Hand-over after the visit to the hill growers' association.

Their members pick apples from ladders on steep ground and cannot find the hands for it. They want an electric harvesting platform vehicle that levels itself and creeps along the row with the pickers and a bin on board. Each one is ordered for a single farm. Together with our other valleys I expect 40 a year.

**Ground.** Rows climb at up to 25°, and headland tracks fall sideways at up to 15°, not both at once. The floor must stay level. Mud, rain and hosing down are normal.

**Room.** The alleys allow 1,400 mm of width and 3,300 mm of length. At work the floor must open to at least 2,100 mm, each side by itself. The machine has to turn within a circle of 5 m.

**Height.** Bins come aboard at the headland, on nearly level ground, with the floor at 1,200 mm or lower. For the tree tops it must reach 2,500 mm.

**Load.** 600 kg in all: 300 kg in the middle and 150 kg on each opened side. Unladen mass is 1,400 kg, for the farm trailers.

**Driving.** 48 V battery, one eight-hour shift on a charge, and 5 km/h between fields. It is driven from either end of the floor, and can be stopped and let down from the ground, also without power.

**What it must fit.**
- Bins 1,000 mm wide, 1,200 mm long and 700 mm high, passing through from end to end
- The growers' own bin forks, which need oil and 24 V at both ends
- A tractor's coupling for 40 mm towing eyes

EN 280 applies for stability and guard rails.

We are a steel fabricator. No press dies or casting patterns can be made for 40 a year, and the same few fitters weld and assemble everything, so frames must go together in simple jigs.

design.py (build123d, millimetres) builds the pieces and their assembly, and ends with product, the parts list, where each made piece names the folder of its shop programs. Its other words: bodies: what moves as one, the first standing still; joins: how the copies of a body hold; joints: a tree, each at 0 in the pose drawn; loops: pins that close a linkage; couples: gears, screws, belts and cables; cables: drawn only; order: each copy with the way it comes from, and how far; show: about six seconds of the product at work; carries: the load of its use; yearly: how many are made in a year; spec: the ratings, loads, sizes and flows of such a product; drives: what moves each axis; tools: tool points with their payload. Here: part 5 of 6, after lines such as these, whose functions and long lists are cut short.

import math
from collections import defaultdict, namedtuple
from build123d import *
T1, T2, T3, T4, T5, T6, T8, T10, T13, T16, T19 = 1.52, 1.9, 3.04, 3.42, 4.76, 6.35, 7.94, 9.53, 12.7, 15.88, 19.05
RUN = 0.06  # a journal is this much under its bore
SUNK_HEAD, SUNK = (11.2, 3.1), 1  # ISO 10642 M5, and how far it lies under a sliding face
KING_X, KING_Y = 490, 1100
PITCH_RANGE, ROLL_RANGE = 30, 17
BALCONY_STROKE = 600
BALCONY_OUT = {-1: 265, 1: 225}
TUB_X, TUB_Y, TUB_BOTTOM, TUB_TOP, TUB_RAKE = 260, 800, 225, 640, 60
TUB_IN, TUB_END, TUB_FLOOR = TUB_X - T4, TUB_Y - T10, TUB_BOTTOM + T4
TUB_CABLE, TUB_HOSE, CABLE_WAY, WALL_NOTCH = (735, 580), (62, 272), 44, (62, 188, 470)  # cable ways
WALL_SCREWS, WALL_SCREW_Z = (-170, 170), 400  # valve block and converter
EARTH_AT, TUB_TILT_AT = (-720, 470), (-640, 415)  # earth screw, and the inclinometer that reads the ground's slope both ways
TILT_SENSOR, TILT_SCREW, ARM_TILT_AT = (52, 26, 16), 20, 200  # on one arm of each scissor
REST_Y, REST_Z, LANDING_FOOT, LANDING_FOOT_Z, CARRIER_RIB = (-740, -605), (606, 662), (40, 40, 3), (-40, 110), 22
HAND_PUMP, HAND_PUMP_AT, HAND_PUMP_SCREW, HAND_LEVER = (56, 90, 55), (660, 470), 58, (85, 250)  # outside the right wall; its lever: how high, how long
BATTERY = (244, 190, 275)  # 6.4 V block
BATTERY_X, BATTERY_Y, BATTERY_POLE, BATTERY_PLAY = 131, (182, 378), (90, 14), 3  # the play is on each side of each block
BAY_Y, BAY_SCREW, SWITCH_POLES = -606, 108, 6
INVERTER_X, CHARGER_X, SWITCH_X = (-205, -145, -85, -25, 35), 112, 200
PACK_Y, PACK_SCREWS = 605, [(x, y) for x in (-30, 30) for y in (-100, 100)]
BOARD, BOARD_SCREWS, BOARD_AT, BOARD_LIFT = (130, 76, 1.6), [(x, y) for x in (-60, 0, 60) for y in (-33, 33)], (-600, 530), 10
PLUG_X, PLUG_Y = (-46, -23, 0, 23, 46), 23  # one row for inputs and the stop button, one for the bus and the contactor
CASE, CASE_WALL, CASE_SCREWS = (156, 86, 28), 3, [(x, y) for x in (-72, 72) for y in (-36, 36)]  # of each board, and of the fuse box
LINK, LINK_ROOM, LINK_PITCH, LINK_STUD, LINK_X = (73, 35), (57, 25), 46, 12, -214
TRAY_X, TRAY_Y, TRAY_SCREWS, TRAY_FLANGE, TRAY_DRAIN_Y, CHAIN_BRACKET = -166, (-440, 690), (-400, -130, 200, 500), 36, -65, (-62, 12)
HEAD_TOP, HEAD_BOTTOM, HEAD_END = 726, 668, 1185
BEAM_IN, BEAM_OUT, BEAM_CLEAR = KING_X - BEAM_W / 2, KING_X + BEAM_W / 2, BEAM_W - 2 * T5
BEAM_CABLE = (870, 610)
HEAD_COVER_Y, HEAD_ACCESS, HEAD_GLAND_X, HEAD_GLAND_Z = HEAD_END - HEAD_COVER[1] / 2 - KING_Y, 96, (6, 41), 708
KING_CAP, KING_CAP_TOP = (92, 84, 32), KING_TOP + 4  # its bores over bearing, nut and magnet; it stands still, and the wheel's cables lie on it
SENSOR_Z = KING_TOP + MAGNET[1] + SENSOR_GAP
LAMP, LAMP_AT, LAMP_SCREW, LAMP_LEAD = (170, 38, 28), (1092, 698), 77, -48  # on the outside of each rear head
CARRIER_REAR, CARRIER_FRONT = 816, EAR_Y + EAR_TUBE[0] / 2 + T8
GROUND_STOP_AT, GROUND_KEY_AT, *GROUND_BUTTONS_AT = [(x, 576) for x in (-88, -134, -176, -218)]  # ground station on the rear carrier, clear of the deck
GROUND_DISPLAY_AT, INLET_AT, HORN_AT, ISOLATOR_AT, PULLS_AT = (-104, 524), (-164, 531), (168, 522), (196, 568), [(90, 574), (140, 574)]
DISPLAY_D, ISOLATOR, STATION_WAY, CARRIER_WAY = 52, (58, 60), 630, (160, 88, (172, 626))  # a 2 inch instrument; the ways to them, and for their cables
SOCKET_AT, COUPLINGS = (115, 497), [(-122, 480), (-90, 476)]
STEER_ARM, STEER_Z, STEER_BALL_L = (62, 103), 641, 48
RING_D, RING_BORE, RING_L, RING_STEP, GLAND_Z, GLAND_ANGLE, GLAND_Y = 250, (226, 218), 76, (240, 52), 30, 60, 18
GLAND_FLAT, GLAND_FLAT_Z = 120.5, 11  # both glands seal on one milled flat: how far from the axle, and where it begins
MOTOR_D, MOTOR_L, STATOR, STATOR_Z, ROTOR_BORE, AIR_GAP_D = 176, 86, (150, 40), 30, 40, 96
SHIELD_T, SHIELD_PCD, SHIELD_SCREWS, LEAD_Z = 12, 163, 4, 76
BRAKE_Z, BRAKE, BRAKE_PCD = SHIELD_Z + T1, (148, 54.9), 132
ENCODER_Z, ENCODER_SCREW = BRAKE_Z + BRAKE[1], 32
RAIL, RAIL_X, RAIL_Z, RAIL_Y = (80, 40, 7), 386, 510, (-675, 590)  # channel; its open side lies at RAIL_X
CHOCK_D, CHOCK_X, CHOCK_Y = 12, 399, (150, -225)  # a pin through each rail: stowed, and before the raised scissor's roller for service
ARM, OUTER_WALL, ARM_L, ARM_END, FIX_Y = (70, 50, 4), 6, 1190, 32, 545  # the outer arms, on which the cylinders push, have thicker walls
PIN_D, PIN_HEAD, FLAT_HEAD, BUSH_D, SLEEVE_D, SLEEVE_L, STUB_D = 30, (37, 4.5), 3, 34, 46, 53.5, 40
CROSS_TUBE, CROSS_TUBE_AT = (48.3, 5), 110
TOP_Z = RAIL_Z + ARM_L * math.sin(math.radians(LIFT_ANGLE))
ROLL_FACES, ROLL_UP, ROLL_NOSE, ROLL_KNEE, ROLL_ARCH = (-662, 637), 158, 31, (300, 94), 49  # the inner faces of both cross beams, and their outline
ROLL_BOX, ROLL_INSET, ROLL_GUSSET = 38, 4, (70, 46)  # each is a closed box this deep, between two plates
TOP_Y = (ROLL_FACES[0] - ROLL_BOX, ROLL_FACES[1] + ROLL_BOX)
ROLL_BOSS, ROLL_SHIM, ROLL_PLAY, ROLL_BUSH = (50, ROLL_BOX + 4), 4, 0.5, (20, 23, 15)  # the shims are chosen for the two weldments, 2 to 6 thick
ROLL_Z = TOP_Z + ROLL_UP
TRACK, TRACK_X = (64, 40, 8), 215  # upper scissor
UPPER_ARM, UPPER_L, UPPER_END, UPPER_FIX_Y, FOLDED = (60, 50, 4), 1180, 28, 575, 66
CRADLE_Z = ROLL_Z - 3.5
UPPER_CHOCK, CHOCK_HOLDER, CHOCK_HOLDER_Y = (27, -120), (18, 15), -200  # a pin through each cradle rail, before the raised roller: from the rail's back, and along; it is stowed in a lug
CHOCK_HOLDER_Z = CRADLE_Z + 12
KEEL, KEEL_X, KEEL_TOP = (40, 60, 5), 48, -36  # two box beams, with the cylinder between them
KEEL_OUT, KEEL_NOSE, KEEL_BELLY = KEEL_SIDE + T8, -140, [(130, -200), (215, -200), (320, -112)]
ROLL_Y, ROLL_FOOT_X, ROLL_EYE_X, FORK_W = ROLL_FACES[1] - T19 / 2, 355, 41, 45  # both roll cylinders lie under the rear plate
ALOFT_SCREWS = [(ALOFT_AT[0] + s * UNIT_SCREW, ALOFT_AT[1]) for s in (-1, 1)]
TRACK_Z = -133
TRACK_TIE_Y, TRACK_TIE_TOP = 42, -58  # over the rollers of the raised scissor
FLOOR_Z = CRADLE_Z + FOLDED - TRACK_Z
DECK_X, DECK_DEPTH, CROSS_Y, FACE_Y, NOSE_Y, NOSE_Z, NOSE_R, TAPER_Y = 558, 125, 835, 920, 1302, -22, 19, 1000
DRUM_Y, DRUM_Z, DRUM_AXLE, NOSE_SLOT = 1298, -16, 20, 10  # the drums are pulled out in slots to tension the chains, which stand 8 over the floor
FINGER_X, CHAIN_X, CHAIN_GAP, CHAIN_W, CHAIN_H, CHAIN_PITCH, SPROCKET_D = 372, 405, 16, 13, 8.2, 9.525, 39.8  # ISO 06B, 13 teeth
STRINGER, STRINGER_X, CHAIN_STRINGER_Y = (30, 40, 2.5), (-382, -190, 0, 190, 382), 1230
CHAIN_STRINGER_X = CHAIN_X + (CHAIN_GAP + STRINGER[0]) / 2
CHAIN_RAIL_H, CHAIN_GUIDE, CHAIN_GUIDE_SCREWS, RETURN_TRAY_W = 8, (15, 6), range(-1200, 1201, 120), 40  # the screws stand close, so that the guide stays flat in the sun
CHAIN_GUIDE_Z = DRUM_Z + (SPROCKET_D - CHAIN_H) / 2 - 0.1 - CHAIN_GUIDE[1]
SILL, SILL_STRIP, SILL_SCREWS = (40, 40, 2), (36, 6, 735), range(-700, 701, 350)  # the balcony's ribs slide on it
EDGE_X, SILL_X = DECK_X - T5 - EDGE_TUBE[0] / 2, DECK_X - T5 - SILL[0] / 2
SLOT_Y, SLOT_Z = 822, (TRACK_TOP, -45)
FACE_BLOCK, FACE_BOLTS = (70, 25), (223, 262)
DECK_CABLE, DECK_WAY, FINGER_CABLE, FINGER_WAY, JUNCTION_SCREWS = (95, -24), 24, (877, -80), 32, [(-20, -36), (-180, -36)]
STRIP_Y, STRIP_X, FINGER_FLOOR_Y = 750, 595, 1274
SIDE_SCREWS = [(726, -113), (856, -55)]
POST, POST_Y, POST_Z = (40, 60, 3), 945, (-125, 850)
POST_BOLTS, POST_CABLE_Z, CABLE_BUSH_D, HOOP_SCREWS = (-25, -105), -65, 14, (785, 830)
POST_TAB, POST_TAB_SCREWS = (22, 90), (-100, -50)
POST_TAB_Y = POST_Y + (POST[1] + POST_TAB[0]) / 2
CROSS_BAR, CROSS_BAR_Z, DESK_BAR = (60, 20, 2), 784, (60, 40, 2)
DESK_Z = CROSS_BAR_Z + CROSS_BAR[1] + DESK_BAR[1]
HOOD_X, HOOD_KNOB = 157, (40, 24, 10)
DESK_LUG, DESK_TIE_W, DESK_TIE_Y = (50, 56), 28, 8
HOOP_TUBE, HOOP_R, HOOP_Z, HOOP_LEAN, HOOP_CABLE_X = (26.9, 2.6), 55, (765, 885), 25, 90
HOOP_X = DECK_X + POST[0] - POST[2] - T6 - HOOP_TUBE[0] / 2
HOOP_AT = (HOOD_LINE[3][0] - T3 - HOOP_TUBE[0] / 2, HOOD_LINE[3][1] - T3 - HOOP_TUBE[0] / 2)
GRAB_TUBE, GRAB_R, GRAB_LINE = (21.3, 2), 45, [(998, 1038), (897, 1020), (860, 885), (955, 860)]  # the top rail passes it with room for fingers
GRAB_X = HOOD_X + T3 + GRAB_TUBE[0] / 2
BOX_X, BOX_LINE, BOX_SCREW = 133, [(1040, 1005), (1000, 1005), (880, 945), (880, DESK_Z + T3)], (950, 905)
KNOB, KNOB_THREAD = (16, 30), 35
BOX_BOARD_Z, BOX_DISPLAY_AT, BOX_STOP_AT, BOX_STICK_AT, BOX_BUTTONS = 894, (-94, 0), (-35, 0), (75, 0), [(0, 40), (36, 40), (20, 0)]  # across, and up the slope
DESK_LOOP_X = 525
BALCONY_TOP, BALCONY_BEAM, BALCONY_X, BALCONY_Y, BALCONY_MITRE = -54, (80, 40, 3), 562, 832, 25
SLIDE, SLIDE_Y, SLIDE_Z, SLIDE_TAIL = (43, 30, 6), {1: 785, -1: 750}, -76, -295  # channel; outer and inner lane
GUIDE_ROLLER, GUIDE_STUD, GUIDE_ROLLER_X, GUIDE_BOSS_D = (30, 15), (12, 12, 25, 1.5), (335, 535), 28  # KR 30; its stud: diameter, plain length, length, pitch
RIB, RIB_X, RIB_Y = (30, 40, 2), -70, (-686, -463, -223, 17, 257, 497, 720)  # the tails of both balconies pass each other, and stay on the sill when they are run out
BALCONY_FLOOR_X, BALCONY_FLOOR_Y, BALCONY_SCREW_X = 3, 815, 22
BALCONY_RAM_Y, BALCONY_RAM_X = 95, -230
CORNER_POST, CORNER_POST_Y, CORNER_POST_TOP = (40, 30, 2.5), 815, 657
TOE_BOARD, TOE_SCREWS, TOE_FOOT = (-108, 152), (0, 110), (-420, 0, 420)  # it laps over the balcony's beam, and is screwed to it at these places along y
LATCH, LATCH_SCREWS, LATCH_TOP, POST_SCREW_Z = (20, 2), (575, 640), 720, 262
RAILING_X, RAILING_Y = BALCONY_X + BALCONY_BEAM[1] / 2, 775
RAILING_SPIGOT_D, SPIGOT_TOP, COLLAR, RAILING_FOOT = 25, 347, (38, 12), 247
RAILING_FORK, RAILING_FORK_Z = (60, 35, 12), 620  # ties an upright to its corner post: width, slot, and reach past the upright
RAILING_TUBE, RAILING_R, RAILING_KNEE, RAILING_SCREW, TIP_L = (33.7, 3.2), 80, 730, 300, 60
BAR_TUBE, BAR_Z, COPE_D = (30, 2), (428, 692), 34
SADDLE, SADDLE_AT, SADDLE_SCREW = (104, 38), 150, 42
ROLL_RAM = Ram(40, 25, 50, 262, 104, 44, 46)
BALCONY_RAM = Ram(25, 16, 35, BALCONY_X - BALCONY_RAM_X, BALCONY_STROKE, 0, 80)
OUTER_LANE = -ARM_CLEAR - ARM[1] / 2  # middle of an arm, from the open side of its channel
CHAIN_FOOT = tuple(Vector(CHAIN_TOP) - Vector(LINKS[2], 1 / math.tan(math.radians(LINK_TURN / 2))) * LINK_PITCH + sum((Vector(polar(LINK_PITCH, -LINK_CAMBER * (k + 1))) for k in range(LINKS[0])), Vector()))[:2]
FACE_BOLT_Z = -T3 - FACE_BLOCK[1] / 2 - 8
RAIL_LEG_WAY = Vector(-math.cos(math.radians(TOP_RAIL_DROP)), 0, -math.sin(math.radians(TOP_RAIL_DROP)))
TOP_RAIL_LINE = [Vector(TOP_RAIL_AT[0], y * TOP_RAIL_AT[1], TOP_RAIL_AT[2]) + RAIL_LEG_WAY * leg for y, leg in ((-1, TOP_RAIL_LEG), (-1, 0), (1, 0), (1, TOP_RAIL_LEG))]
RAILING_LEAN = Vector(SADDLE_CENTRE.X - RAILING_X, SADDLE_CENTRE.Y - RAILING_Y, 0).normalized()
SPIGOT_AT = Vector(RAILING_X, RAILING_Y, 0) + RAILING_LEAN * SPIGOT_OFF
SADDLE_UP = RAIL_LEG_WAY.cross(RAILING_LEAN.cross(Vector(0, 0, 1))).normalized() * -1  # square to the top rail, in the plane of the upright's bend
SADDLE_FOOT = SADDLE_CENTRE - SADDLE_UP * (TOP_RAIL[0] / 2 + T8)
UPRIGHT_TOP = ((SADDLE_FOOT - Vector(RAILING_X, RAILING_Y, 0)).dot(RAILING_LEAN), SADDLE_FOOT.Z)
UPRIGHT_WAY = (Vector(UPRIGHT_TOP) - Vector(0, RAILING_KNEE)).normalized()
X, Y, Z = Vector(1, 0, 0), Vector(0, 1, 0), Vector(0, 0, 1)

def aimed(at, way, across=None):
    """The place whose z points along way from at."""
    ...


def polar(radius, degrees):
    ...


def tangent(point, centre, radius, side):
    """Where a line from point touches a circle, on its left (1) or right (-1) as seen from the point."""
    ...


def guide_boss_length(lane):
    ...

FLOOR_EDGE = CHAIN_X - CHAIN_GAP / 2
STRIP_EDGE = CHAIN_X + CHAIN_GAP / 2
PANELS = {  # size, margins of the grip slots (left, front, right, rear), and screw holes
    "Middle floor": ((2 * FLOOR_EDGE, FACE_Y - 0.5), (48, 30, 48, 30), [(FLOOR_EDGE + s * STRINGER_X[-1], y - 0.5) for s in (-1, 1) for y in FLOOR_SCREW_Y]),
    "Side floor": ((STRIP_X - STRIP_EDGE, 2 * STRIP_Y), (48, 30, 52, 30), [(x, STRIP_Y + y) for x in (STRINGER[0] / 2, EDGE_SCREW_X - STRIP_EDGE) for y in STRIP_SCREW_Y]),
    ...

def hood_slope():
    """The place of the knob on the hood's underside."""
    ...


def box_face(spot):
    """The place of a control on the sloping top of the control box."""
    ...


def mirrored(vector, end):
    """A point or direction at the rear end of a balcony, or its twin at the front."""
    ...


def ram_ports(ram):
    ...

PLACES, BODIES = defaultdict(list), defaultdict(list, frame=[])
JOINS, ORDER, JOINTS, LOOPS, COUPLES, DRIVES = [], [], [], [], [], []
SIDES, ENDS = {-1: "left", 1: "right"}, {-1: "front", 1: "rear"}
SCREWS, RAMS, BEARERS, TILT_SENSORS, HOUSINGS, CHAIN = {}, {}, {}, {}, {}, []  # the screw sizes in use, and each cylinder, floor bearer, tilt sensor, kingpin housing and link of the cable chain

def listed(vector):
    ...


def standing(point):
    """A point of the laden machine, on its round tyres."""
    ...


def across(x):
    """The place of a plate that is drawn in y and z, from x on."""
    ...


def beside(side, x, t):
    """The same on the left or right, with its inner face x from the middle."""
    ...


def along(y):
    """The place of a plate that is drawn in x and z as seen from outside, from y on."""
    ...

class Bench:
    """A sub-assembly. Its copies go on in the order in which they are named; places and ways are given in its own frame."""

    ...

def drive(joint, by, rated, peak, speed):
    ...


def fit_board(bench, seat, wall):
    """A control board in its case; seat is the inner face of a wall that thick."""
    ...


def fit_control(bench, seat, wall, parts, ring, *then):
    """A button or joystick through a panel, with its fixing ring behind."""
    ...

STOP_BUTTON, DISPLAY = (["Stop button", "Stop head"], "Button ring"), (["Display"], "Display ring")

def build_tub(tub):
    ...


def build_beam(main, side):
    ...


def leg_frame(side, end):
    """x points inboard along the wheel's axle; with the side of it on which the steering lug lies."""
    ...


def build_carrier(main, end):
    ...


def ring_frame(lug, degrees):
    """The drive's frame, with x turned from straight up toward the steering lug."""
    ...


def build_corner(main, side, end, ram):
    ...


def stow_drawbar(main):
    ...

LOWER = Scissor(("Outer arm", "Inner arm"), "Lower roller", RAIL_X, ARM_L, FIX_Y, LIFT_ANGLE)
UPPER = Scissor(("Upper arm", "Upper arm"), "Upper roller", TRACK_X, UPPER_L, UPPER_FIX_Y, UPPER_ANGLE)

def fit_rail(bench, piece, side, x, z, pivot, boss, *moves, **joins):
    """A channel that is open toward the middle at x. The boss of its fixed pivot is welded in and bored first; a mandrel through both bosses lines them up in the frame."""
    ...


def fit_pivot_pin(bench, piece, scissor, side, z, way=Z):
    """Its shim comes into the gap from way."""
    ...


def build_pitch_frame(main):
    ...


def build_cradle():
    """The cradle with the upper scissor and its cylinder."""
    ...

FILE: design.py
def build_top_frame(main):
    top = Bench("top frame", "top frame")
    rails = [fit_rail(top, "Top channel", -1, RAIL_X, TOP_Z, FIX_Y, "Painted pivot boss")]
    plates, outer_plates, inner_faces = [], [], dict(zip(ENDS, ROLL_FACES))
    for end, y in inner_faces.items():
        gable = top.aside(f"{ENDS[end]} gable").at(aimed((0, y, TOP_Z), Y * end, -X * end))
        plates.append(gable.put("Roll plate", Pos(), weld=rails))
        boss = gable.put("Roll boss", Pos(0, ROLL_UP), Z * 20, weld=plates[-1:])
        walls = [gable.put("Roll cap", Pos(0, 0, ROLL_BOX / 2) * Rot(0, turn, 0), Z * 50, weld=[plates[-1], boss]) for turn in (0, 180)]
        walls.append(gable.put("Roll belly", aimed((0, ROLL_ARCH + ROLL_INSET, ROLL_BOX / 2), Y, X), Z * 50, weld=[plates[-1], *walls]))
        outer_plates.append(gable.put("Roll plate", Pos(0, 0, ROLL_BOX - T5), Z * 20, weld=[boss, *walls, *rails]))
        top.take(gable, Z * 30)
    rails.append(fit_rail(top, "Top channel", 1, RAIL_X, TOP_Z, FIX_Y, "Painted pivot boss", -Z * 30, weld=plates + outer_plates))
    for s, rail in zip(SIDES, rails):
        for (end, y), plate in zip(inner_faces.items(), plates):
            top.put("Roll gusset", aimed((s * (RAIL_X + RAIL[1] - RAIL[2] / 2) + end * T6 / 2, y, TOP_Z + RAIL[0] / 2), -X * end, -Y * end), Z * 60, weld=[rail, plate])
        lug = top.put("Roll lug", aimed((s * ROLL_FOOT_X, ROLL_Y + s * T19 / 2, TOP_Z), -Y * s, X * s), -Y * 30, -X * s * 60, weld=[rail, plates[1]])
        top.bush(ROLL_BUSH, lug, (s * ROLL_FOOT_X, ROLL_Y + T19 / 2, TOP_Z), Y, 2)
    top.put("Landing foot", Pos(0, TOP_Y[1] + LANDING_FOOT[1] / 2, TOP_Z + LANDING_FOOT_Z[0]), Y * 20, weld=outer_plates[1:])
    top.take(build_cradle(), Z * 300)
    top.put("Roll shim", aimed((0, inner_faces[-1], ROLL_Z), Y), Z * 70)
    for end, y in inner_faces.items():
        top.pin("Roll pin", (0, y + end * ROLL_BOSS[1], ROLL_Z), Y * end)
        top.screws("Cap screw", 8, 12, Z, (0, y + end * ROLL_BOX / 2, ROLL_Z + (PIN_D - RUN) / 2 + 12))
    for s in SIDES:
        foot, eye = (Vector(s * x, ROLL_Y, TOP_Z) for x in (ROLL_FOOT_X, ROLL_EYE_X))
        ram = top.cylinder(f"{SIDES[s]} roll", "Roll", ROLL_RAM, foot, eye, Y * s, "top frame", "cradle", -Z * 80)
        for at, body in ((foot, "barrel"), (eye, "rod")):
            top.at(body=f"{SIDES[s]} roll {body}").pin("Cylinder pin", at + Y * (FORK_W / 2), Y)
    top.joint("roll", "hinge", "top frame", "cradle", (0, ROLL_FACES[0], ROLL_Z), Y, range=[-ROLL_RANGE, ROLL_RANGE])
    drive("roll", ram, 4900, 5800, 3)  # one cylinder pushes while the other pulls
    top.take(build_deck_frame(), Y * 270, Z * 150)
    for s in SIDES:
        fit_pivot_pin(top.at(body="deck"), "Short pivot pin", UPPER, s, CRADLE_Z + FOLDED)
    main.take(top, Y * 173, Z * 200)
    for s in SIDES:
        fit_pivot_pin(main.at(body="top frame"), "Long pivot pin", LOWER, s, TOP_Z, -Z)


# ---------------------------------------------------------------- Deck
DECK = Pos(0, 0, FLOOR_Z)
JUNCTION = Vector(-sum(x for x, _ in JUNCTION_SCREWS) / 2, CROSS_Y + T10, JUNCTION_SCREWS[0][1])


def build_deck_frame():
    deck, high = Bench("deck frame", "deck", DECK), -T3 - STRINGER[1] / 2
    crosses = [deck.turned(-1).put("Deck cross", along(CROSS_Y))]
    stringers = [deck.bearer("Stringer", aimed((x, 0, high), Y, -X), Y * 30, weld=crosses) for x in STRINGER_X]
    crosses.append(deck.put("Deck cross", along(CROSS_Y), Y * 30, weld=stringers))
    sides, sills, tracks = {}, {}, []
    for s in SIDES:
        half = deck.turned(s)
        track = fit_rail(deck, "Deck track", s, TRACK_X, TRACK_Z, UPPER_FIX_Y, "Painted pivot boss", -Z * 40, weld=crosses)
        tracks.append(track)
        half.put("Balcony cylinder lug", across(-BALCONY_RAM_X) * Pos(-BALCONY_RAM_Y, 0), Z * 120, weld=[track])
        tube = half.bearer("Chain stringer", aimed((CHAIN_STRINGER_X, 0, high), Y, -X), Z * 60, weld=crosses)
        beside_chain = [tube, stringers[0 if s < 0 else -1]]
        half.put("Chain rail", aimed((CHAIN_X, 0, CHAIN_GUIDE_Z - CHAIN_RAIL_H / 2), Y, -X), Z * 30, weld=beside_chain)
        half.put("Return tray", Pos(CHAIN_X, 0, -T3 - STRINGER[1] - T1), -Z * 100, weld=beside_chain)
        edge = half.bearer("Edge tube", aimed((EDGE_X, 0, high), Y, -X), Z * 60, weld=crosses)
        sills[s] = half.put("Sill", aimed((SILL_X, 0, SLOT_Z[0] - SILL[1] / 2), Y, -X), -Z * 60, weld=crosses)
        sides[s] = half.put("Deck side", across(DECK_X - T5), X * 30, weld=[*crosses, edge, sills[s]])
        for lane in (-1, 1):
            for x in GUIDE_ROLLER_X:
                piece = "Short guide boss" if lane > 0 else "Long guide boss"
                half.put(piece, aimed((x, lane * CROSS_Y, SLIDE_Z), -Y * lane), -Y * lane * 20, weld=[crosses[lane * s > 0]])
    deck.put("Track tie", along(TRACK_TIE_Y), Z * 10, weld=tracks)
    knee = Vector(0, TAPER_Y, -DECK_DEPTH)
    slope = Vector(0, *tangent((TAPER_Y, -DECK_DEPTH), (NOSE_Y, NOSE_Z), NOSE_R, -1)) - knee
    for end, cross in zip(ENDS, crosses):
        half = deck.turned(end)
        for s in SIDES:
            finger = half.put("Finger plate", beside(s, FINGER_X, T5), Z * 140, weld=[cross])
            half.put("Post doubler", beside(s, DECK_X - T5 - T10, T10) * Pos(POST_Y, 0), -Z * 90, weld=[sides[s * end]])
            half.put("Finger bottom", aimed(knee + X * (s * (DECK_X + FINGER_X) / 2), X.cross(slope), X), -Z * 90, weld=[finger, sides[s * end]])
            half.put("Face block", aimed((s * sum(FACE_BOLTS) / 2, CROSS_Y + T10, FACE_BOLT_Z), Y, X), Y * 20, weld=[cross])
    deck.put("Deck grommet", aimed((DECK_CABLE[0], -CROSS_Y, DECK_CABLE[1]), -Y), Y * 20)
    deck.put("Junction box", aimed(JUNCTION, Y, X), Y * 30)
    deck.screws("Cap screw", 6, 12, Y, *[(-x, JUNCTION.Y + 5, z) for x, z in JUNCTION_SCREWS])
    for s in SIDES:
        half = deck.turned(s)
        half.put("Chain guide", aimed((CHAIN_X, 0, CHAIN_GUIDE_Z + CHAIN_GUIDE[1] / 2), Y, -X), Z * 20)
        half.screws("Sunk screw", 5, 12, Z, *[(CHAIN_X, y, CHAIN_GUIDE_Z + CHAIN_GUIDE[1] - SUNK) for y in CHAIN_GUIDE_SCREWS])
        half.rivet_nuts(5, Z, [(SILL_X, y, SLOT_Z[0]) for y in SILL_SCREWS], [sills[s]] * len(SILL_SCREWS))
        half.put("Sill strip", aimed((SILL_X, 0, SLOT_Z[0] + SILL_STRIP[1] / 2), Y, -X), Z * 10, X * 60)
        half.screws("Sunk screw", 5, 20, Z, *[(SILL_X, y, SLOT_Z[0] + SILL_STRIP[1] - SUNK) for y in SILL_SCREWS])
        half.screws("Button screw", 6, 10, X, *[(DECK_X, end * y, z) for y, z in SIDE_SCREWS for end in ENDS])
        for lane in (-1, 1):
            half.put("Finger grommet", across(FINGER_X) * Pos(lane * FINGER_CABLE[0], FINGER_CABLE[1]), -X * 15)
            half.step([half.copy("Track roller", aimed((x, lane * (CROSS_Y - guide_boss_length(lane)), SLIDE_Z), -Y * lane)) for x in GUIDE_ROLLER_X], -Y * lane * 30)
    return deck


def bearer_under(point, body):
    """The floor bearer of that body whose axis is nearest to the point."""
    gaps = {name: Z.cross((place.inverse() * Pos(point)).position).length for name, (place, its_body) in BEARERS.items() if its_body == body}
    return min(gaps, key=gaps.get)


def fit_panel(bench, piece, place):
    panel = bench.at(place)
    up = 1 if panel.way(Z).Z > 0 else -1
    seats = [(x, y, T3 * (up < 0)) for x, y in PANELS[piece][2]]
    panel.rivet_nuts(5, Z * up, seats, [bearer_under(panel.point(seat), bench.body) for seat in seats])
    panel.put(piece, Pos(), Z * up * 30)
    panel.screws("Button screw", 5, 16, Z * up, *[(x, y, T3 * (up > 0)) for x, y in PANELS[piece][2]], clear=15)


def fit_balcony_cylinder(deck, side):
    name = f"{SIDES[side]} balcony"
    half, out = deck.turned(side), BALCONY_OUT[side]
    seat = aimed((BALCONY_RAM_X, BALCONY_RAM_Y, SLIDE_Z), X, -Z)
    RAMS[name] = half.frame * seat, BALCONY_RAM
    ram = half.unit([("Balcony barrel", seat), ("Balcony rod", seat * Pos(0, 0, out), name)], X * 820)
    half.screws("Cap screw", 10, 20, -X, (BALCONY_RAM_X - T10, BALCONY_RAM_Y, SLIDE_Z))
    half.joint(name, "slide", "deck", name, (GUIDE_ROLLER_X[1], SLIDE_Y[1], SLIDE_Z), X, range=[-out, BALCONY_STROKE - out])
    drive(name, ram, 2000, 2300, 80)  # pulling; its valve section is limited to 80 bar


def build_balcony(deck, side):
    name, half, out = f"{SIDES[side]} balcony", deck.turned(side), BALCONY_OUT[side]
    balcony = Bench(name, name, half.frame * Pos(out, 0, 0))
    beam = balcony.put("Balcony beam", aimed((RAILING_X, 0, BALCONY_TOP - BALCONY_BEAM[0] / 2), Y, Z))
    balcony.put("Crush sleeve", aimed((BALCONY_X, BALCONY_RAM_Y, SLIDE_Z), X), X * 50, weld=[beam])
    for y in RIB_Y:
        balcony.bearer("Balcony rib", aimed((0, y, BALCONY_TOP - RIB[1] / 2), X, Y), -X * 30, weld=[beam])
    posts, leans = {}, {end: mirrored(RAILING_LEAN, end) for end in ENDS}
    for end in ENDS:
        balcony.put("Balcony slide", aimed((SLIDE_TAIL, end * SLIDE_Y[end], SLIDE_Z), X, -Z * end), -X * 30, weld=[beam])
        spigot = balcony.put("Railing spigot", aimed(mirrored(SPIGOT_AT, end), Z, leans[end]), Z * 90, weld=[beam])
        balcony.put("Railing collar", Pos(mirrored(SPIGOT_AT, end) + Z * (RAILING_FOOT - COLLAR[1])), Z * 120, weld=[spigot])
        posts[end] = balcony.at(Pos(RAILING_X, end * CORNER_POST_Y, 0)).turned(end).put("Corner post", Pos(), Z * 30, weld=[beam])
        balcony.at(Pos(RAILING_X, end * RAILING_Y, RAILING_FORK_Z)).turned(end).put("Railing fork", Pos(), -Y * 30, weld=[posts[end]])
    outside = RAILING_X + CORNER_POST[0] / 2
    for end, post in posts.items():
        balcony.put("Post plug", Pos(RAILING_X, end * CORNER_POST_Y, CORNER_POST_TOP), Z * 20, press=[post])
        balcony.rivet_nuts(6, X, [(outside, end * CORNER_POST_Y, z) for z in TOE_SCREWS], [post, post])
        face = balcony.at(Pos(RAILING_X, end * (CORNER_POST_Y + CORNER_POST[1] / 2), 0)).turned(end)
        face.put("Latch", Pos(), Y * 20)
        face.screws("Cap screw", 4, 8, Y, *[(0, LATCH[1], z) for z in LATCH_SCREWS])
        face.screws("Button screw", 6, 10, Y, (0, 0, POST_SCREW_Z))
    fit_panel(balcony, "Balcony floor", Pos(BALCONY_FLOOR_X, -BALCONY_FLOOR_Y, BALCONY_TOP))
    foot = BALCONY_TOP - BALCONY_BEAM[0] / 2
    balcony.rivet_nuts(6, X, [(outside, y, foot) for y in TOE_FOOT], [beam] * len(TOE_FOOT))
    balcony.put("Toe board", across(outside), X * 20)
    balcony.screws("Button screw", 6, 20, X, *[(outside + T3, end * CORNER_POST_Y, z) for end in ENDS for z in TOE_SCREWS], *[(outside + T3, y, foot) for y in TOE_FOOT])

    railing = balcony.aside("railing")
    places = {end: aimed((RAILING_X, end * RAILING_Y, 0), leans[end].cross(Z), leans[end]) for end in ENDS}
    uprights = [railing.put("Railing upright", places[-1])]
    bars = [railing.put("Railing bar", aimed((RAILING_X, 0, z), Y, X), Y * 30, weld=uprights) for z in BAR_Z]
    uprights.append(railing.put("Railing upright", places[1], Y * 30, weld=bars))
    for end, upright in zip(ENDS, uprights):
        tip = railing.at(places[end]).put("Railing tip", aimed(UPRIGHT_TOP, UPRIGHT_WAY, UPRIGHT_WAY.cross(Z)), UPRIGHT_WAY * 20, weld=[upright])
        railing.put("Railing saddle", aimed(mirrored(SADDLE_FOOT, end), mirrored(SADDLE_UP, end), RAIL_LEG_WAY), Z * 20, weld=[tip])
    top = railing.aside("top")
    rail, seats = top.put("Top rail", Pos()), {end: [mirrored(SADDLE_FOOT + RAIL_LEG_WAY * (s * SADDLE_SCREW), end) for s in (-1, 1)] for end in ENDS}
    for end in ENDS:
        up = mirrored(SADDLE_UP, end)
        top.rivet_nuts(6, -up, [seat + up * T8 for seat in seats[end]], [rail, rail])
    for tip in (TOP_RAIL_LINE[0], TOP_RAIL_LINE[-1]):
        top.put("Rail plug", aimed(tip, RAIL_LEG_WAY), RAIL_LEG_WAY * 20, press=[rail])
    railing.take(top, Z * 30)
    for end in ENDS:
        railing.screws("Button screw", 6, 25, -mirrored(SADDLE_UP, end), *seats[end])
    balcony.take(railing, Z * 420)
    for end in ENDS:
        balcony.screws("Button screw", 8, 16, leans[end], Vector(RAILING_X, end * RAILING_Y, RAILING_SCREW) + leans[end] * (RAILING_TUBE[0] / 2))
    half.take(balcony, X * (DECK_X - SLIDE_TAIL - out + 20))
    half.at(body=name).screws("Cap screw", 10, 60, X, (BALCONY_X + BALCONY_BEAM[1] + out, BALCONY_RAM_Y, SLIDE_Z))


def fit_conveyor(deck, side):
    shells, name = {}, f"{SIDES[side]} chain"
    for end in ENDS:
        seat, body = Vector(side * (DECK_X + FINGER_X) / 2, end * DRUM_Y, DRUM_Z), f"{ENDS[end]} {SIDES[side]} drum"
        kind = "Drum motor" if end > 0 else "Nose roller"
        shells[end] = deck.unit([(f"{kind} axle", aimed(seat, X * side)), (f"{kind} shell", aimed(seat, X * side), body)], Y * end * 60)
        for out, x in ((side, DECK_X), (-side, FINGER_X)):
            deck.screws("Button screw", 10, 20, X * out, (side * x, seat.Y, seat.Z))
        deck.joint(name if end > 0 else body, "hinge", "deck", body, seat, X)
    chain = deck.step([deck.copy("Bin chain", Pos(side * CHAIN_X, 0, DRUM_Z))], in_place="threaded")[0]
    COUPLES.append({"follows": f"front {SIDES[side]} drum", "drive": name, "between": [shells[-1][1], shells[1][1]], "belt": chain})
    drive(name, shells[1], 10, 20, 150)


def build_end_frame(deck, end):
    half, outside = deck.turned(end), DECK_X + POST[0]
    half.put("Face plate", along(FACE_Y - T3), -Z * 140)
    half.screws("Button screw", 8, 20, Y, *[(s * x, FACE_Y, FACE_BOLT_Z) for s in SIDES for x in FACE_BOLTS])
    frame = half.aside(f"{ENDS[end]} end frame")
    bar = frame.put("Cross bar", aimed((0, POST_Y, CROSS_BAR_Z + CROSS_BAR[1] / 2), X, Y))
    uprights = {}
    for s in SIDES:
        post = uprights[s] = frame.turned(s).put("Post", Pos(DECK_X + POST[0] / 2, s * POST_Y, 0), X * 30, weld=[bar])
        for z in POST_BOLTS:
            frame.put("Crush sleeve", aimed((s * DECK_X, POST_Y, z), X * s), X * s * 50, weld=[post])
        frame.put("Guard loop", across(s * (DECK_X + POST[0] / 2)) * Pos(POST_Y + POST[1] / 2, 0), Y * 30, weld=[post])
        frame.put("Post tab", beside(s, DECK_X, T5) * Pos(POST_TAB_Y, 0), Y * 30, weld=[post])
    half.take(frame, Z * 140)
    for s in SIDES:
        half.screws("Button screw", 6, 10, X * s, *[(s * (DECK_X + T5), POST_TAB_Y, z) for z in POST_TAB_SCREWS])
        half.screws("Hex bolt", 10, 55, X * s, *[(s * outside, POST_Y, z) for z in POST_BOLTS])

    half.put("Post bush", aimed((DECK_X - T5 - T10, POST_Y, POST_CABLE_Z), -X), -X * 30, Z * 100, press=[uprights[1]])

    desk = half.aside(f"{ENDS[end]} desk")
    bar = desk.put("Desk bar", aimed((0, POST_Y, DESK_Z - DESK_BAR[1] / 2), X, Y))
    hood = desk.put("Desk hood", Pos(), Z * 30, weld=[bar])
    hoop, grabs = desk.put("Desk hoop", Pos(), -Y * 200, weld=[hood]), {}
    for s in SIDES:
        plate = desk.put("Desk side", beside(s, HOOD_X, T3), Y * 200, weld=[hood, hoop])
        desk.put("Desk lug", beside(s, HOOD_X + T3, T19) * Pos(HOOP_AT), Y * 60, weld=[plate, hoop])
        grabs[s] = desk.put("Desk grab", across(s * GRAB_X), X * s * 30, weld=[plate])
        desk.put("Hoop pad", beside(s, HOOP_X + HOOP_TUBE[0] / 2, T6) * Pos(POST_Y, 0), X * s * 20, weld=[hoop])
        desk.put("Desk loop", Pos(s * DESK_LOOP_X, POST_Y, DESK_Z) * Plane.XZ.location, Z * 30, weld=[bar])
    for s in SIDES:
        for tip, knee in (GRAB_LINE[:2], GRAB_LINE[:1:-1]):
            out = (Vector(0, *tip) - Vector(0, *knee)).normalized()
            desk.put("Grab plug", aimed((s * GRAB_X, *tip), out), out * 16, press=[grabs[s]])
    tie = Vector(0, HOOP_AT[0] + DESK_TIE_Y, HOOP_AT[1] + DESK_LUG[1] / 2)
    desk.put("Desk tie", Pos(tie), Z * 20)
    desk.screws("Cap screw", 8, 16, Z, *[tie + (s * (HOOD_X + T3 + T19 / 2), 0, T6) for s in SIDES])
    desk.at(hood_slope()).put("Hood knob", Pos(), Z * 15)
    desk.put("Hoop bush", aimed((HOOP_CABLE_X, HOOP_AT[0], HOOP_AT[1] - HOOP_TUBE[0] / 2), -Z), -Z * 15, press=[hoop])
    box = desk.aside("box")
    cover = box.put("Control box", Pos())
    for s in SIDES:
        box.put("Control box end", beside(s, BOX_X - T6, T6), X * s * 20, weld=[cover])
    fit_board(box, aimed((0, BOX_LINE[3][0] + T3, BOX_BOARD_Z), Y, X), T3)
    fit_control(box, box_face(BOX_DISPLAY_AT), T3, *DISPLAY)
    fit_control(box, box_face(BOX_STOP_AT), T3, *STOP_BUTTON)
    fit_control(box, box_face(BOX_STICK_AT), T3, ["Joystick"], "Large ring")
    for spot in BOX_BUTTONS:
        fit_control(box, box_face(spot), T3, ["Push button"], "Button ring")
    desk.take(box, -Y * 200)
    for s in SIDES:
        desk.put("Box spacer", aimed((s * BOX_X, *BOX_SCREW), X * s), -Y * 120)
        desk.put("Box knob", aimed((s * (HOOD_X + T3), *BOX_SCREW), X * s), X * s * (KNOB_THREAD + 3))
    half.take(desk, Z * 120)
    for s in SIDES:
        half.screws("Button screw", 6, 10, X * s, *[(s * outside, POST_Y, z) for z in HOOP_SCREWS])


def build_vehicle():
    main = Bench("chassis", "frame", steps=ORDER)
    build_tub(main)
    build_pitch_frame(main)
    rams = [build_beam(main, side) for side in SIDES]
    drive("pitch", rams[0], 13400, 14900, 3)  # both cylinders pulling, at the end of the range
    for end in ENDS:
        for side, ram in build_carrier(main, end).items():
            build_corner(main, side, end, ram)
    stow_drawbar(main)
    build_top_frame(main)
    deck = main.at(DECK, "deck")
    for job in (fit_balcony_cylinder, build_balcony, fit_conveyor):
        for side in SIDES:
            job(deck, side)
    for end in ENDS:
        build_end_frame(deck, end)
    for sign in (-1, 1):
        half = deck.turned(sign)
        fit_panel(half, "Middle floor", Pos(-FLOOR_EDGE, 0.5, -T3))
        fit_panel(half, "Side floor", Pos(STRIP_EDGE, -STRIP_Y, -T3))
        fit_panel(half, "Finger floor", Pos(STRIP_EDGE, STRIP_Y + 1, -T3))
        fit_panel(half, "Finger floor", Pos(-STRIP_EDGE, STRIP_Y + 1, 0) * Rot(0, 180, 0))


build_vehicle()


# ---------------------------------------------------------------- Cables and hoses
CABLES = []
RUBBER, BRAID = "black rubber", "stainless steel"
HOSE, THIN_HOSE, MAINS, PHASES, SIGNALS, TRUNK, FEED, BUS, BOWDEN, WIRE = 12, 10, 12, 16, 12, 12, 10, 7, 5, 4  # diameters
TOP_LANE, WHEEL_LANE, CHAIN_LANES = 620, 140, (-20, -6, 8, 21)  # two hoses, the trunk cable and a Bowden cable lie side by side in the chain
WHEEL_LOOP = {-1: (250, 315, 20), 1: (170, 270, 0)}  # as each wheel is steered: the loop's reach from the head, from the motor ring, and inboard; all four are about 690 long


def on(body, *points, frame=Pos()):
    return [(body, (frame * Pos(Vector(p))).position) for p in points]


def cable(d, *corners, finish=RUBBER, bend=None):
    """Runs straight from corner to corner (body, point), and round each in a bend."""
    ways = [b - a for (_, a), (_, b) in zip(corners, corners[1:])]
    wants = [0, *[(bend or 3.6 * d) * math.tan(math.radians(a.get_angle(b) / 2)) for a, b in zip(ways, ways[1:])], 0]
    shares = [min(1, (way.length - 2) / max(a + b, 1)) for way, a, b in zip(ways, wants, wants[1:])]
    through = [(*corners[0], ways[0])]
    for (body, at), before, after, want, *share in zip(corners[1:], ways, ways[1:], wants[1:], shares, shares[1:]):
        reach = max(want * min(share), 1)
        through += [(body, at - before.normalized() * reach, before), (body, at + after.normalized() * reach, after)]
    through.append((*corners[-1], ways[-1]))
    CABLES.append({"d": d, "finish": finish, "through": [[body, standing(at), listed(way.normalized())] for body, at, way in through]})

def terminal(x, k, height=170, poles=5):
    """Terminal k on top of the unit that stands at x in the tub."""
    return Vector(x - 8, BAY_Y + (k - (poles - 1) / 2) * 32, TUB_FLOOR + height + 12)


def port(name, k, out, way=Y):
    """The corner that lies out from port k of a cylinder, and the port's mouth."""
    place, ram = RAMS[name]
    return on(f"{name} barrel" if f"{name} barrel" in BODIES else "deck", *[way * (ram.tube / 2 + 10 + gap) + Z * ram_ports(ram)[k] for gap in (out, 0)], frame=place)


def banjo(name, k, start, aside):
    """Along the barrel from start, aside from the ports' line, to an elbow on port k."""
    place, ram = RAMS[name]
    high, z = ram.tube / 2 + 6, ram_ports(ram)[k]
    return on(f"{name} barrel", (aside, high, start), (aside, high, z + math.copysign(45, start - z)), (0, high, z + math.copysign(10, start - z)), frame=place)


def beside_port(name, k, along):
    """The same for a lead or Bowden cable that ends on the barrel, next to port k."""
    place, ram = RAMS[name]
    return on(f"{name} barrel" if f"{name} barrel" in BODIES else "deck", *[(0, ram.tube / 2 + gap, ram_ports(ram)[k] + along) for gap in (45, 0)], frame=place)


def valve(x, row, z):
    """A port on top of the main valve block, and the corner above it at z."""
    y = TUB_END - 15 - 30 * row
    return on("frame", (x, y, WALL_SCREW_Z + 35), (x, y, z))


def plug(k, row, out):
    """Plug k in the upper (1) or lower (-1) row of the vehicle controller, and the corner in front of it."""
    at = Vector(TUB_IN - BOARD_LIFT - BOARD[2], BOARD_AT[0] + PLUG_X[k], BOARD_AT[1] + row * PLUG_Y)
    return on("frame", at, at - X * out)


def fuse_box(y, z, out):
    """A gland on the fuse box, at y and z from its middle, and the corner that lies out from it."""
    at = Vector(CASE[2] / 2 - TUB_IN, BOARD_AT[0] + y, BOARD_AT[1] + z)
    return on("frame", at, at + out)


def from_station(spot, deep, slot, *lane):
    """From the back of a control in the ground station, through the carrier and the rear wall, slot from the middle, into the tub."""
    (x, z), way = spot, math.copysign(slot, -spot[0])
    return on("rear carrier", (-x, CARRIER_FRONT - deep, z), (-x, 965, z), (way, 880, 604), (way, 830, 602)) + on("frame", (way, 770, 602), *lane)


def up_the_chain(d, k):
    """A line in lane k of the cable chain; gives its corners below and above."""
    points = [(body, place * Pos(-CHAIN_LANES[k], LINK_PITCH / 2)) for _, place, body in CHAIN]
    CABLES.append({"d": d, "finish": RUBBER, "through": [[body, standing(spot.position), listed(Plane(spot).y_dir)] for body, spot in points]})
    (_, foot), (_, head) = points[0], points[-1]
    return on("frame", foot.position + Y * 160, foot.position), on("inner arms", head.position, head.position + Y * 140)


def into_head(side, end, rise, x, z, aside=0):
    """Out of the tub, into the side beam, and up into its head, x outboard of the kingpin."""
    (tub_y, tub_z), (beam_y, beam_z) = ((end * (y + aside), middle + rise) for y, middle in (TUB_CABLE, BEAM_CABLE))
    return (on("frame", (side * WHEEL_LANE, tub_y, tub_z), (side * 330, tub_y, tub_z))
            + on(f"{SIDES[side]} beam", (side * 360, beam_y, beam_z), (side * (KING_X + x), beam_y, beam_z), (side * (KING_X + x), end * (945 - rise), z)))


def wire_corner(side, end, inverter):
    corner, beam = f"{ENDS[end]} {SIDES[side]}", f"{SIDES[side]} beam"
    leg, (frame, lug) = f"{corner} leg", leg_frame(side, end)
    for k, (d, finish, rise, x) in enumerate(((PHASES, RUBBER, -9, 25.5), (SIGNALS, BRAID, 6, 43))):
        z, seat = KING_CAP_TOP + d / 2 + 1.5, Vector(GLAND_FLAT, lug * GLAND_Y * (2 * k - 1), GLAND_Z)
        start, gland = terminal(inverter, (1, 0)[k] + (end > 0)), Vector(side * (KING_X + HEAD_GLAND_X[k]), end * HEAD_END, HEAD_GLAND_Z)
        lane = on("frame", start, start + Z * 70) if end < 0 else on("frame", start, (start.X, start.Y, TUB_CABLE[1] + rise), (side * WHEEL_LANE, -440, TUB_CABLE[1] + rise))
        head = on(beam, (side * (KING_X + x), end * (KING_Y + 28), z), gland - Y * (end * 22))
        ring = frame * ring_frame(lug, GLAND_ANGLE)
        mouths = on(beam, gland + Y * (end * 24)), on(leg, seat + X * 24, frame=ring)
        ahead, out, inboard = WHEEL_LOOP[side]
        loop = on(beam, gland + Y * (end * (ahead + 20 * k))) + on(leg, seat + (out, 0, inboard + 12 * k), frame=ring)
        cable(d, *lane, *into_head(side, end, rise, x, z), *head, *mouths[0], finish=finish)
        cable(d + 8 - 6 * k, *mouths[0], *loop, *mouths[1], finish=finish, bend=170)  # in its sleeve
        cable(d, *mouths[1], *on(leg, seat - X * 9, frame=ring), finish=finish)
    axle, r = frame * ring_frame(lug, 0), RING_D / 2 - 9  # the single leads start at the inner ends of the glands
    spots = [Vector(GLAND_FLAT - 9, lug * GLAND_Y * (2 * k - 1)).rotate(Axis.Z, -lug * GLAND_ANGLE) for k in (0, 1)]
    cable(6, *on(leg, spots[0] + Z * GLAND_Z, spots[0] * 0.85 + Z * GLAND_Z, Vector(polar(r - 12, -lug * 35)) + Z * (LEAD_Z + 6), (r - 4, 0, LEAD_Z + 6), (MOTOR_D / 2, 0, LEAD_Z), (STATOR[0] / 2 - 5, 0, LEAD_Z), frame=axle))
    for z, radius in ((BRAKE_Z + 32, BRAKE[0] / 2), (ENCODER_Z + 11, 26)):
        cable(WIRE, *on(leg, spots[1] + Z * GLAND_Z, spots[1] * 0.85 + Z * GLAND_Z, spots[1] * 0.8 + Z * z, spots[1].normalized() * radius + Z * z, frame=axle))
    start = plug(2 + end * (2 if side < 0 else 1), 1, 82)
    lane = [] if (side, end) == (1, -1) else on("frame", (side * WHEEL_LANE, -640 if end < 0 else -440, TUB_CABLE[1] + 15))
    cable(5, *start, *lane, *into_head(side, end, 15, -12, SENSOR_Z + 3), *on(beam, (side * (KING_X - 12), end * (KING_Y - 10), SENSOR_Z + 3)))
    if end > 0:
        (y, z), x = LAMP_AT, side * (KING_X + 36)
        cable(WIRE, *fuse_box(CASE[0] / 2, 8 * side - 8, Y * 40), *on("frame", (side * WHEEL_LANE, -420, TUB_CABLE[1])), *into_head(side, end, 0, 36, z, -14),
              *on(beam, (x, y + LAMP_LEAD, z), (side * BEAM_OUT, y + LAMP_LEAD, z)))
    for k in (0, 1):
        x = side * (115 + 22 * k)
        start = valve(x, end < 0, TOP_LANE)
        mouth = port(f"{corner} steering", k, 55)
        cable(HOSE, *start, *on(f"{ENDS[end]} carrier", *[(x, -TUB_END + 60, TOP_LANE)] * (end < 0), (side * (135 + 45 * k), end * 880, STEER_Z - 8)), *mouth)


def wire_tub():
    top, (reach, high) = TUB_FLOOR + BATTERY[2] + BATTERY_POLE[1], (BATTERY_POLE[0], 46)
    near, far = BATTERY_X - reach, BATTERY_X + reach
    links = [((s * x, a), (s * x, b)) for s in SIDES for x, a, b in ((far, -BATTERY_Y[1], -BATTERY_Y[0]), (near, -BATTERY_Y[0], BATTERY_Y[0]), (far, *BATTERY_Y))]
    for a, b in links:
        cable(MAINS, *on("frame", (*a, top), (*a, top + high), (*b, top + high), (*b, top)))
    for s in SIDES:  # the middle link of the pack runs through the isolator
        pole = Vector(s * near, BATTERY_Y[1], top)
        cable(MAINS, *from_station((ISOLATOR_AT[0] - 14 * s, ISOLATOR_AT[1]), T8 + ISOLATOR[1], 167 - 7 * s, (s * near, 660 - 20 * s, 602), pole + Z * 85, pole))
    for k, s in enumerate(SIDES):
        post, feed, bar = terminal(SWITCH_X, 5 - k, 120, SWITCH_POLES), terminal(SWITCH_X, 3 - k, 120, SWITCH_POLES), terminal(INVERTER_X[0], 4 - k) + Z * (MAINS / 2)
        cable(MAINS, *on("frame", (s * near, -BATTERY_Y[1], top), (s * near, -BATTERY_Y[1], top + high), (post.X - 25 * k, post.Y, top + high - 60), post + Z * 60, post))
        cable(MAINS, *on("frame", feed, (feed.X, feed.Y, 480), (80, bar.Y, 480), (40, bar.Y, bar.Z), bar))
    for k, (d, start, out) in enumerate(((MAINS, terminal(CHARGER_X, 0, poles=3), Z * 50), (FEED, Vector(110, 45 - TUB_END, WALL_SCREW_Z + 25), Y * 35))):
        branch = terminal(SWITCH_X, k, 120, SWITCH_POLES)  # fused, ahead of the contactor
        cable(d, *on("frame", start, start + out, branch + Z * (100 - 35 * k), branch))
    pump = terminal(INVERTER_X[2], 1)
    cable(PHASES, *on("frame", pump, (pump.X, pump.Y, 575), (-100, PACK_Y, 575), (-100, PACK_Y, TUB_FLOOR + 162)))
    for x, y in ((-16, 40), (16, 40)):
        cable(HOSE, *on("frame", (x, PACK_Y + y, TUB_FLOOR + 165), (x, PACK_Y + y, 500)), *valve(x, 1, 500)[::-1])
    (long, tall), lid = (CASE[0] / 2, CASE[1] / 2), CASE[2] + CASE_WALL - TUB_IN
    cable(FEED, *on("frame", (-120, -765, WALL_SCREW_Z + 40), (-120, -765, 480), (-180, -730, 505)), *fuse_box(-long, -25, -Y * 40)[::-1])
    for k in range(4):  # the board's supply, the bus and stop loop of each desk, and the coils
        cable(BUS, *plug(k, -1, 200), *on("frame", (lid, BOARD_AT[0] + PLUG_X[k], BOARD_AT[1] - PLUG_Y)))
    cable(5, *fuse_box(60, -tall, -Z * 45), *on("frame", (SWITCH_X - 30, BOARD_AT[0] + 60, 440), (SWITCH_X - 26, BAY_Y + 60, TUB_FLOOR + 120)))
    cable(FEED, *fuse_box(long, 25, Y * 50), *on("frame", (-190, -470, 575), (-190, 680, 575), (-145, 757, 520), (-145, 757, WALL_SCREW_Z + 35)))
    sockets = [Vector(x + 6, BAY_Y + 84, TUB_FLOOR + 170) for x in INVERTER_X]
    cable(WIRE, *plug(4, -1, 110), *on("frame", sockets[-1] + Z * 110, sockets[-1]))
    for a, b in zip(sockets, sockets[1:]):
        cable(WIRE, *on("frame", a, a + Z * 40, b + Z * 40, b))
    tilt = Vector(TUB_IN - 24, *TUB_TILT_AT)
    cable(WIRE, *on("frame", tilt, tilt - X * 50, sockets[-1] + (-8, 0, 60), sockets[-1] - X * 8))
    for spot, slot, lane, end in ((GROUND_STOP_AT, 126, 175, plug(2, 1, 62)[::-1]), (GROUND_KEY_AT, 134, 183, on("frame", (183, -700, 602), (60, -765, 500), (60, -765, WALL_SCREW_Z + 40)))):
        cable(5, *from_station(spot, 45, slot, (lane, 660, 602), (lane, -480, 602)), *end)
    cable(BUS, *from_station(GROUND_DISPLAY_AT, 45, 144, (144, 745, 560), (144, 745, WALL_SCREW_Z + 35)))
    for k, (x, z) in enumerate((*GROUND_BUTTONS_AT, (GROUND_KEY_AT[0], GROUND_KEY_AT[1] - 6), HORN_AT)):  # to the display's inputs and output
        pad, back = Vector(-GROUND_DISPLAY_AT[0] + 10 * k - 15, CARRIER_FRONT - 45, GROUND_DISPLAY_AT[1] + 12), Y * (-30 - 5 * k)
        cable(WIRE, *on("rear carrier", (-x, pad.Y, z), Vector(-x, pad.Y, z) + back, pad + back, pad))
    mains, (x, z) = terminal(CHARGER_X, 1, poles=3), INLET_AT
    cable(9, *from_station(INLET_AT, 45, 164, (205, 680, 606), (205, -440, 606), (mains.X, -500, 606), mains + Z * 70, mains))  # live, neutral and earth
    cable(WIRE, *from_station((x - 10, z), 45, 176, (214, 690, 606), (214, -700, 606), (TUB_IN - 45, EARTH_AT[0], EARTH_AT[1] + 30), (TUB_IN - 2, EARTH_AT[0], EARTH_AT[1] + 5)), finish="#9bb52a plastic")
    y, z = HAND_PUMP_AT  # it draws from the tank, and feeds the valve block
    cable(THIN_HOSE, *on("frame", (TUB_X, y - 9, z), (130, y - 9, z), (130, y - 9, TUB_FLOOR + 185)))
    cable(THIN_HOSE, *on("frame", (TUB_X, y + 9, z), (210, y + 9, z), (210, 748, WALL_SCREW_Z + 20), (WALL_SCREWS[1] - 20, 748, WALL_SCREW_Z + 20)))
    for end in ENDS:  # oil and current for the bin forks
        half, carrier, inside = Rot(0, 0, 90 - 90 * end), f"{ENDS[end]} carrier", CARRIER_FRONT - T8
        for k, (x, z) in enumerate(COUPLINGS):
            lane = end * (97 - 17 * k)
            cable(HOSE, *valve(lane, 0, TOP_LANE), *on("frame", *[(lane, -760, TOP_LANE)] * (end < 0)),
                  *on(carrier, (165 - 5 * k, 852, 624), (-x, 900, z + 60), (-x, 980, z), (-x, inside, z), frame=half))
        x, z = SOCKET_AT
        cable(BUS, *fuse_box(end * long, 8, Y * end * 40), *on("frame", *([(-95, -400, 608), (-95, 760, 608)] if end > 0 else [(95, -720, 608), (110, -770, 608)])),
              *on(carrier, (-150, 860, 620), (-x, 900, z + 40), (-x, 980, z), (-x, inside, z), frame=half))
    for side in SIDES:
        for k, (dy, dz) in enumerate(((7, -7), (-7, -7), (7, 7), (-7, 7))):
            x, y, z = side * (50 + 16 * k), TUB_HOSE[0] + dy, TUB_HOSE[1] + dz
            run = valve(x, 1, 600) + on("frame", (x, TUB_HOSE[0] + 8, 600), (x, TUB_HOSE[0] + 8, z), (side * 200, y, z))
            if k < 2:
                cable(HOSE, *run, *on(f"{SIDES[side]} beam", (side * (455 + 20 * k), y, z)), *port(f"{SIDES[side]} pitch", k, 70 - 20 * k, X))
            else:
                cable(HOSE, *run, *on("pitch frame", (side * (RAIL_X + OUTER_LANE), y, z)), *(port(f"{SIDES[side]} lift", 0, 45) if k == 2 else banjo(f"{SIDES[side]} lift", 1, 130, 0)))
        (x, z), (y, low), lane = PULLS_AT[0], TUB_HOSE, side * 25
        cable(BOWDEN, *from_station((x - side * 3, z), T8 + 8, 128 - 4 * side, (lane, 600, 590)), *on("frame", (lane, y + 8, 590), (lane, y + 8, low), (side * 200, y, low)),
              *on("pitch frame", (side * 300, y, low), (side * (RAIL_X + OUTER_LANE), y - 40, low + 10)), *beside_port(f"{SIDES[side]} lift", 0, -17))
        cable(WIRE, *valve(side * 35, 1, 580), *on("frame", (side * 35, y + 8, 580), (side * 35, y + 8, low + 15), (side * 200, y, low + 15)),  # pressure sensor
              *on("pitch frame", (side * 300, y, low + 15), (side * (RAIL_X + OUTER_LANE), y - 40, low + 30)), *beside_port(f"{SIDES[side]} lift", 0, 18))
        head = Vector(side * CHOCK_X, CHOCK_Y[0], RAIL_Z + RAIL[0] / 2)  # a lanyard keeps each chock pin on its rail
        cable(2, *on("pitch frame", head + (0, -10, 2), head + (0, -120, 12), head + (0, -330, 2), head + (0, CHOCK_Y[1] - CHOCK_Y[0] + 6, 1)), finish=BRAID)


def between_keels(side, y, row, x):
    """From the underside of the unit on a keel plate to the room between the keel beams."""
    start, z = Vector(side * (KEEL_OUT + 8 + 14 * row), y, ALOFT_SCREWS[0][1] - 28), -135 - 20 * row
    return on("cradle", start, (start.X, y, z), (x, y, z), frame=Pos(0, 0, ROLL_Z))


def up_to_deck(y, x):
    """Round the upper scissor's pivot, along its arms to their crossing and back to the deck's pivot: a way that keeps its length."""
    frame, crossing = Pos(0, 0, ROLL_Z), UPPER_FIX_Y - UPPER_L / 2 - 30
    return (on("cradle", (x, y, -75), (x, 545, -75), frame=frame) + on("lifting arms", (x, 545, 42), (x, crossing, 0), frame=frame)
            + on("right stay arm", (x, crossing, 84), frame=frame) + on("deck", (x, 540, 84), frame=frame))


def to_pivot(arms, x, side):
    """From the tilt sensor on those arms, at x over (1) or under (-1) their cross tube to the axis of their fixed pivot: a way that keeps its length."""
    arm = Plane(TILT_SENSORS[arms])
    out, over = arm.origin.X - x, side * (CROSS_TUBE[0] / 2 + WIRE)
    return on(arms, Z * TILT_SENSOR[2], Z * out, (-50, over, out), (-ARM_TILT_AT, over, out), (-ARM_TILT_AT, 0, out), frame=arm.location)


def wire_aloft():
    frame, (_, rear), high, lane_z = Pos(0, 0, ROLL_Z), [y for y, _ in ALOFT_SCREWS], ROLL_Z + ALOFT_SCREWS[0][1], ROLL_Z + 84 - FLOOR_Z
    for k, d in enumerate((HOSE, HOSE, TRUNK)):
        (below, above), x = up_the_chain(d, k), LINK_X + CHAIN_LANES[k]
        if k < 2:
            cable(d, *valve(-20 * k - 20, 0, 545), *on("frame", (x, TRAY_Y[1] + 65, CHAIN_FOOT[1])), *below)
        else:
            cable(d, *fuse_box(CASE[0] / 2, -25, Y * 50), *on("frame", (-120, -400, CHAIN_FOOT[1] - 12), (-120, TRAY_Y[1] + 55, CHAIN_FOOT[1] - 12), (x, TRAY_Y[1] + 55, CHAIN_FOOT[1])), *below)
        end = Vector(-KEEL_OUT - 21, rear - 12, high + 18 * (k - 1))
        cable(d, *above, *on("cradle", (end.X, 545 + 14 * k, end.Z), end))
    below, above = up_the_chain(BOWDEN, 3)
    cable(BOWDEN, *from_station(PULLS_AT[1], T8 + 8, 142, (LINK_X + CHAIN_LANES[3], TRAY_Y[1] + 20, CHAIN_FOOT[1])), *below)
    cable(BOWDEN, *above, *on("cradle", (-60, 520, -132), (-12, 400, -132), (-12, 290, -100), frame=frame), *beside_port("upper lift", 0, -18))
    for k, (side, n) in enumerate((s, n) for s in SIDES for n in (0, 1)):
        y, x, name = 335 + 20 * k, side * (26 - 14 * n), f"{SIDES[side]} roll"
        cable(THIN_HOSE, *between_keels(-1, y, 0, x), *on("cradle", (x, 548 + 14 * n, -135), frame=frame), *banjo(name, n, 280, -side * (54 - 14 * n)))
        x, toward, over = 13 * k - 27, side if n else -side, side * (BALCONY_RAM_Y + 80)
        lane = toward * (85 - 7 * side)
        cable(THIN_HOSE, *between_keels(-1, y, 1, x), *up_to_deck(y, x), *on("deck", (lane, 540, lane_z), (lane, over, lane_z), (toward * 160, over, SLIDE_Z), frame=DECK),
              *port(f"{SIDES[side]} balcony", n, 52))
    for n in (0, 1):
        cable(THIN_HOSE, *between_keels(-1, 315, n, 20 * n), *on("cradle", (20 * n, 280, -60), frame=frame), *(banjo("upper lift", 1, 130, 20) if n else port("upper lift", 0, 45)))
    cable(WIRE, *between_keels(-1, 304, 0, 30), *on("cradle", (30, 250, -70), frame=frame), *beside_port("upper lift", 0, 18))  # pressure and position sensors
    for side in SIDES:
        head = Vector(side * (TRACK_X + TRACK[1] + CHOCK_HOLDER[0]), CHOCK_HOLDER_Y, CHOCK_HOLDER_Z + T10 + 2)  # lanyard of a chock pin
        cable(2, *on("cradle", head + Y * 10, head + (0, 60, -10), head + (0, 75, -40), (side * (TRACK_X + TRACK[1] + 8), UPPER_CHOCK[1], CRADLE_Z), (side * (TRACK_X + TRACK[1]), UPPER_CHOCK[1], CRADLE_Z + 10)), finish=BRAID)
        cable(WIRE, *between_keels(-1, 380 + 4 * side, 0, side * 34), *on("cradle", (side * 34, 535, -135), frame=frame), *banjo(f"{SIDES[side]} roll", 1, 280, -side * 48))
        x, over = -side * 62, side * (BALCONY_RAM_Y + 70)
        cable(WIRE, *beside_port(f"{SIDES[side]} balcony", 0, 22)[::-1],
              *on("deck", (-side * 140, over, SLIDE_Z), (x, over, lane_z), (x, JUNCTION.Y + 13, lane_z), (JUNCTION.X + side * 8, JUNCTION.Y + 13, lane_z), JUNCTION + (side * 8, 13, -28), frame=DECK))
    cable(TRUNK, *between_keels(-1, 295, 1, 0)[:2], *between_keels(1, 295, 1, 0)[1::-1])
    cable(TRUNK, *between_keels(1, 395, 1, 27), *up_to_deck(395, 27), *on("deck", (27, JUNCTION.Y + 13, lane_z), (JUNCTION.X - 40, JUNCTION.Y + 13, lane_z), (JUNCTION.X - 40, JUNCTION.Y + 13, JUNCTION.Z - 28), frame=DECK))
    x, socket = KEEL_X - 7, Vector(KEEL_OUT + 14, rear - 12, high)
    cable(WIRE, *to_pivot("lifting arms", x, 1), *on("cradle", (x, UPPER_FIX_Y, high), (x, 360, high)), *between_keels(1, 360, 0, x)[::-1])
    cable(WIRE, *to_pivot("inner arms", TRACK_X, -1), *on("cradle", (socket.X, FIX_Y, high), socket))


def wire_deck():
    y, z = FINGER_CABLE
    for end in ENDS:
        half = DECK * Rot(0, 0, 90 - 90 * end)
        if end > 0:
            start = on("deck", JUNCTION + (50, 14, -28), (JUNCTION.X + 50, JUNCTION.Y + 14, z - 15), frame=DECK)
        else:
            start = on("deck", *[(DECK_CABLE[0], s, DECK_CABLE[1]) for s in (JUNCTION.Y, -y - 10)], (-100, -y - 10, z), frame=DECK)
        x, (hoop_y, hoop_z), bus = HOOP_X - 3, HOOP_AT, Vector(PLUG_X[-1], BOX_LINE[3][0] + T3 + BOARD_LIFT + BOARD[2], BOX_BOARD_Z + PLUG_Y)
        cable(BUS, *start, *on("deck", (300, y, z), (460, y, z), (505, POST_Y, POST_CABLE_Z), (x, POST_Y, POST_CABLE_Z), (x, POST_Y + 21, POST_BOLTS[0]), (x, POST_Y + 21, 40), (x, POST_Y, 200), (x, POST_Y, HOOP_Z[1]), frame=half),
              *on("deck", (x - HOOP_LEAN + 5, hoop_y - 16, hoop_z - 32), (x - HOOP_LEAN - 36, hoop_y, hoop_z), (HOOP_CABLE_X, hoop_y, hoop_z), (HOOP_CABLE_X, hoop_y, 940), bus + Y * 65, bus, frame=half))
        inputs = zip((*BOX_BUTTONS[:2], BOX_STOP_AT, BOX_BUTTONS[2], BOX_STICK_AT), PLUG_X, [-PLUG_Y] * len(PLUG_X))
        for spot, x, row in (*inputs, (BOX_DISPLAY_AT, PLUG_X[0], PLUG_Y)):
            pad = Vector(x, bus.Y, BOX_BOARD_Z + row)
            cable(WIRE, *on("deck", -Z * 45, -Z * 80, frame=half * box_face(spot)), *on("deck", pad + Y * 55, pad, frame=half))
    for side in SIDES:
        x = side * (DECK_X - T5 - 4.5)
        cable(6, *on("deck", JUNCTION + (side * 25, 14, -28), (JUNCTION.X + side * 25, JUNCTION.Y + 14, z - 5), (side * 300, y, z + 8 * side), (side * 500, y, z + 8 * side), (side * 500, 1080, -50), (x, 1200, DRUM_Z), (x, DRUM_Y - DRUM_AXLE / 2, DRUM_Z), frame=DECK))


for (side, end), inverter in {(-1, -1): INVERTER_X[1], (-1, 1): INVERTER_X[0], (1, -1): INVERTER_X[4], (1, 1): INVERTER_X[3]}.items():
    wire_corner(side, end, inverter)
wire_tub()
wire_aloft()
wire_deck()


# ---------------------------------------------------------------- What each piece is made of, or bought as
PLATE, BENT, BAR, PIN_STEEL = "structural steel S355", "mild steel S235", "steel C45", "alloy steel 42CrMo4"
BLACK, ZINC, MAGENTA = "#17171a paint", "zinc steel", "#d6268c paint"


def made(material, finish, *names):
    return {name: {"folder": name.lower().replace(" ", "_"), "material": material, "finish": finish} for name in names}
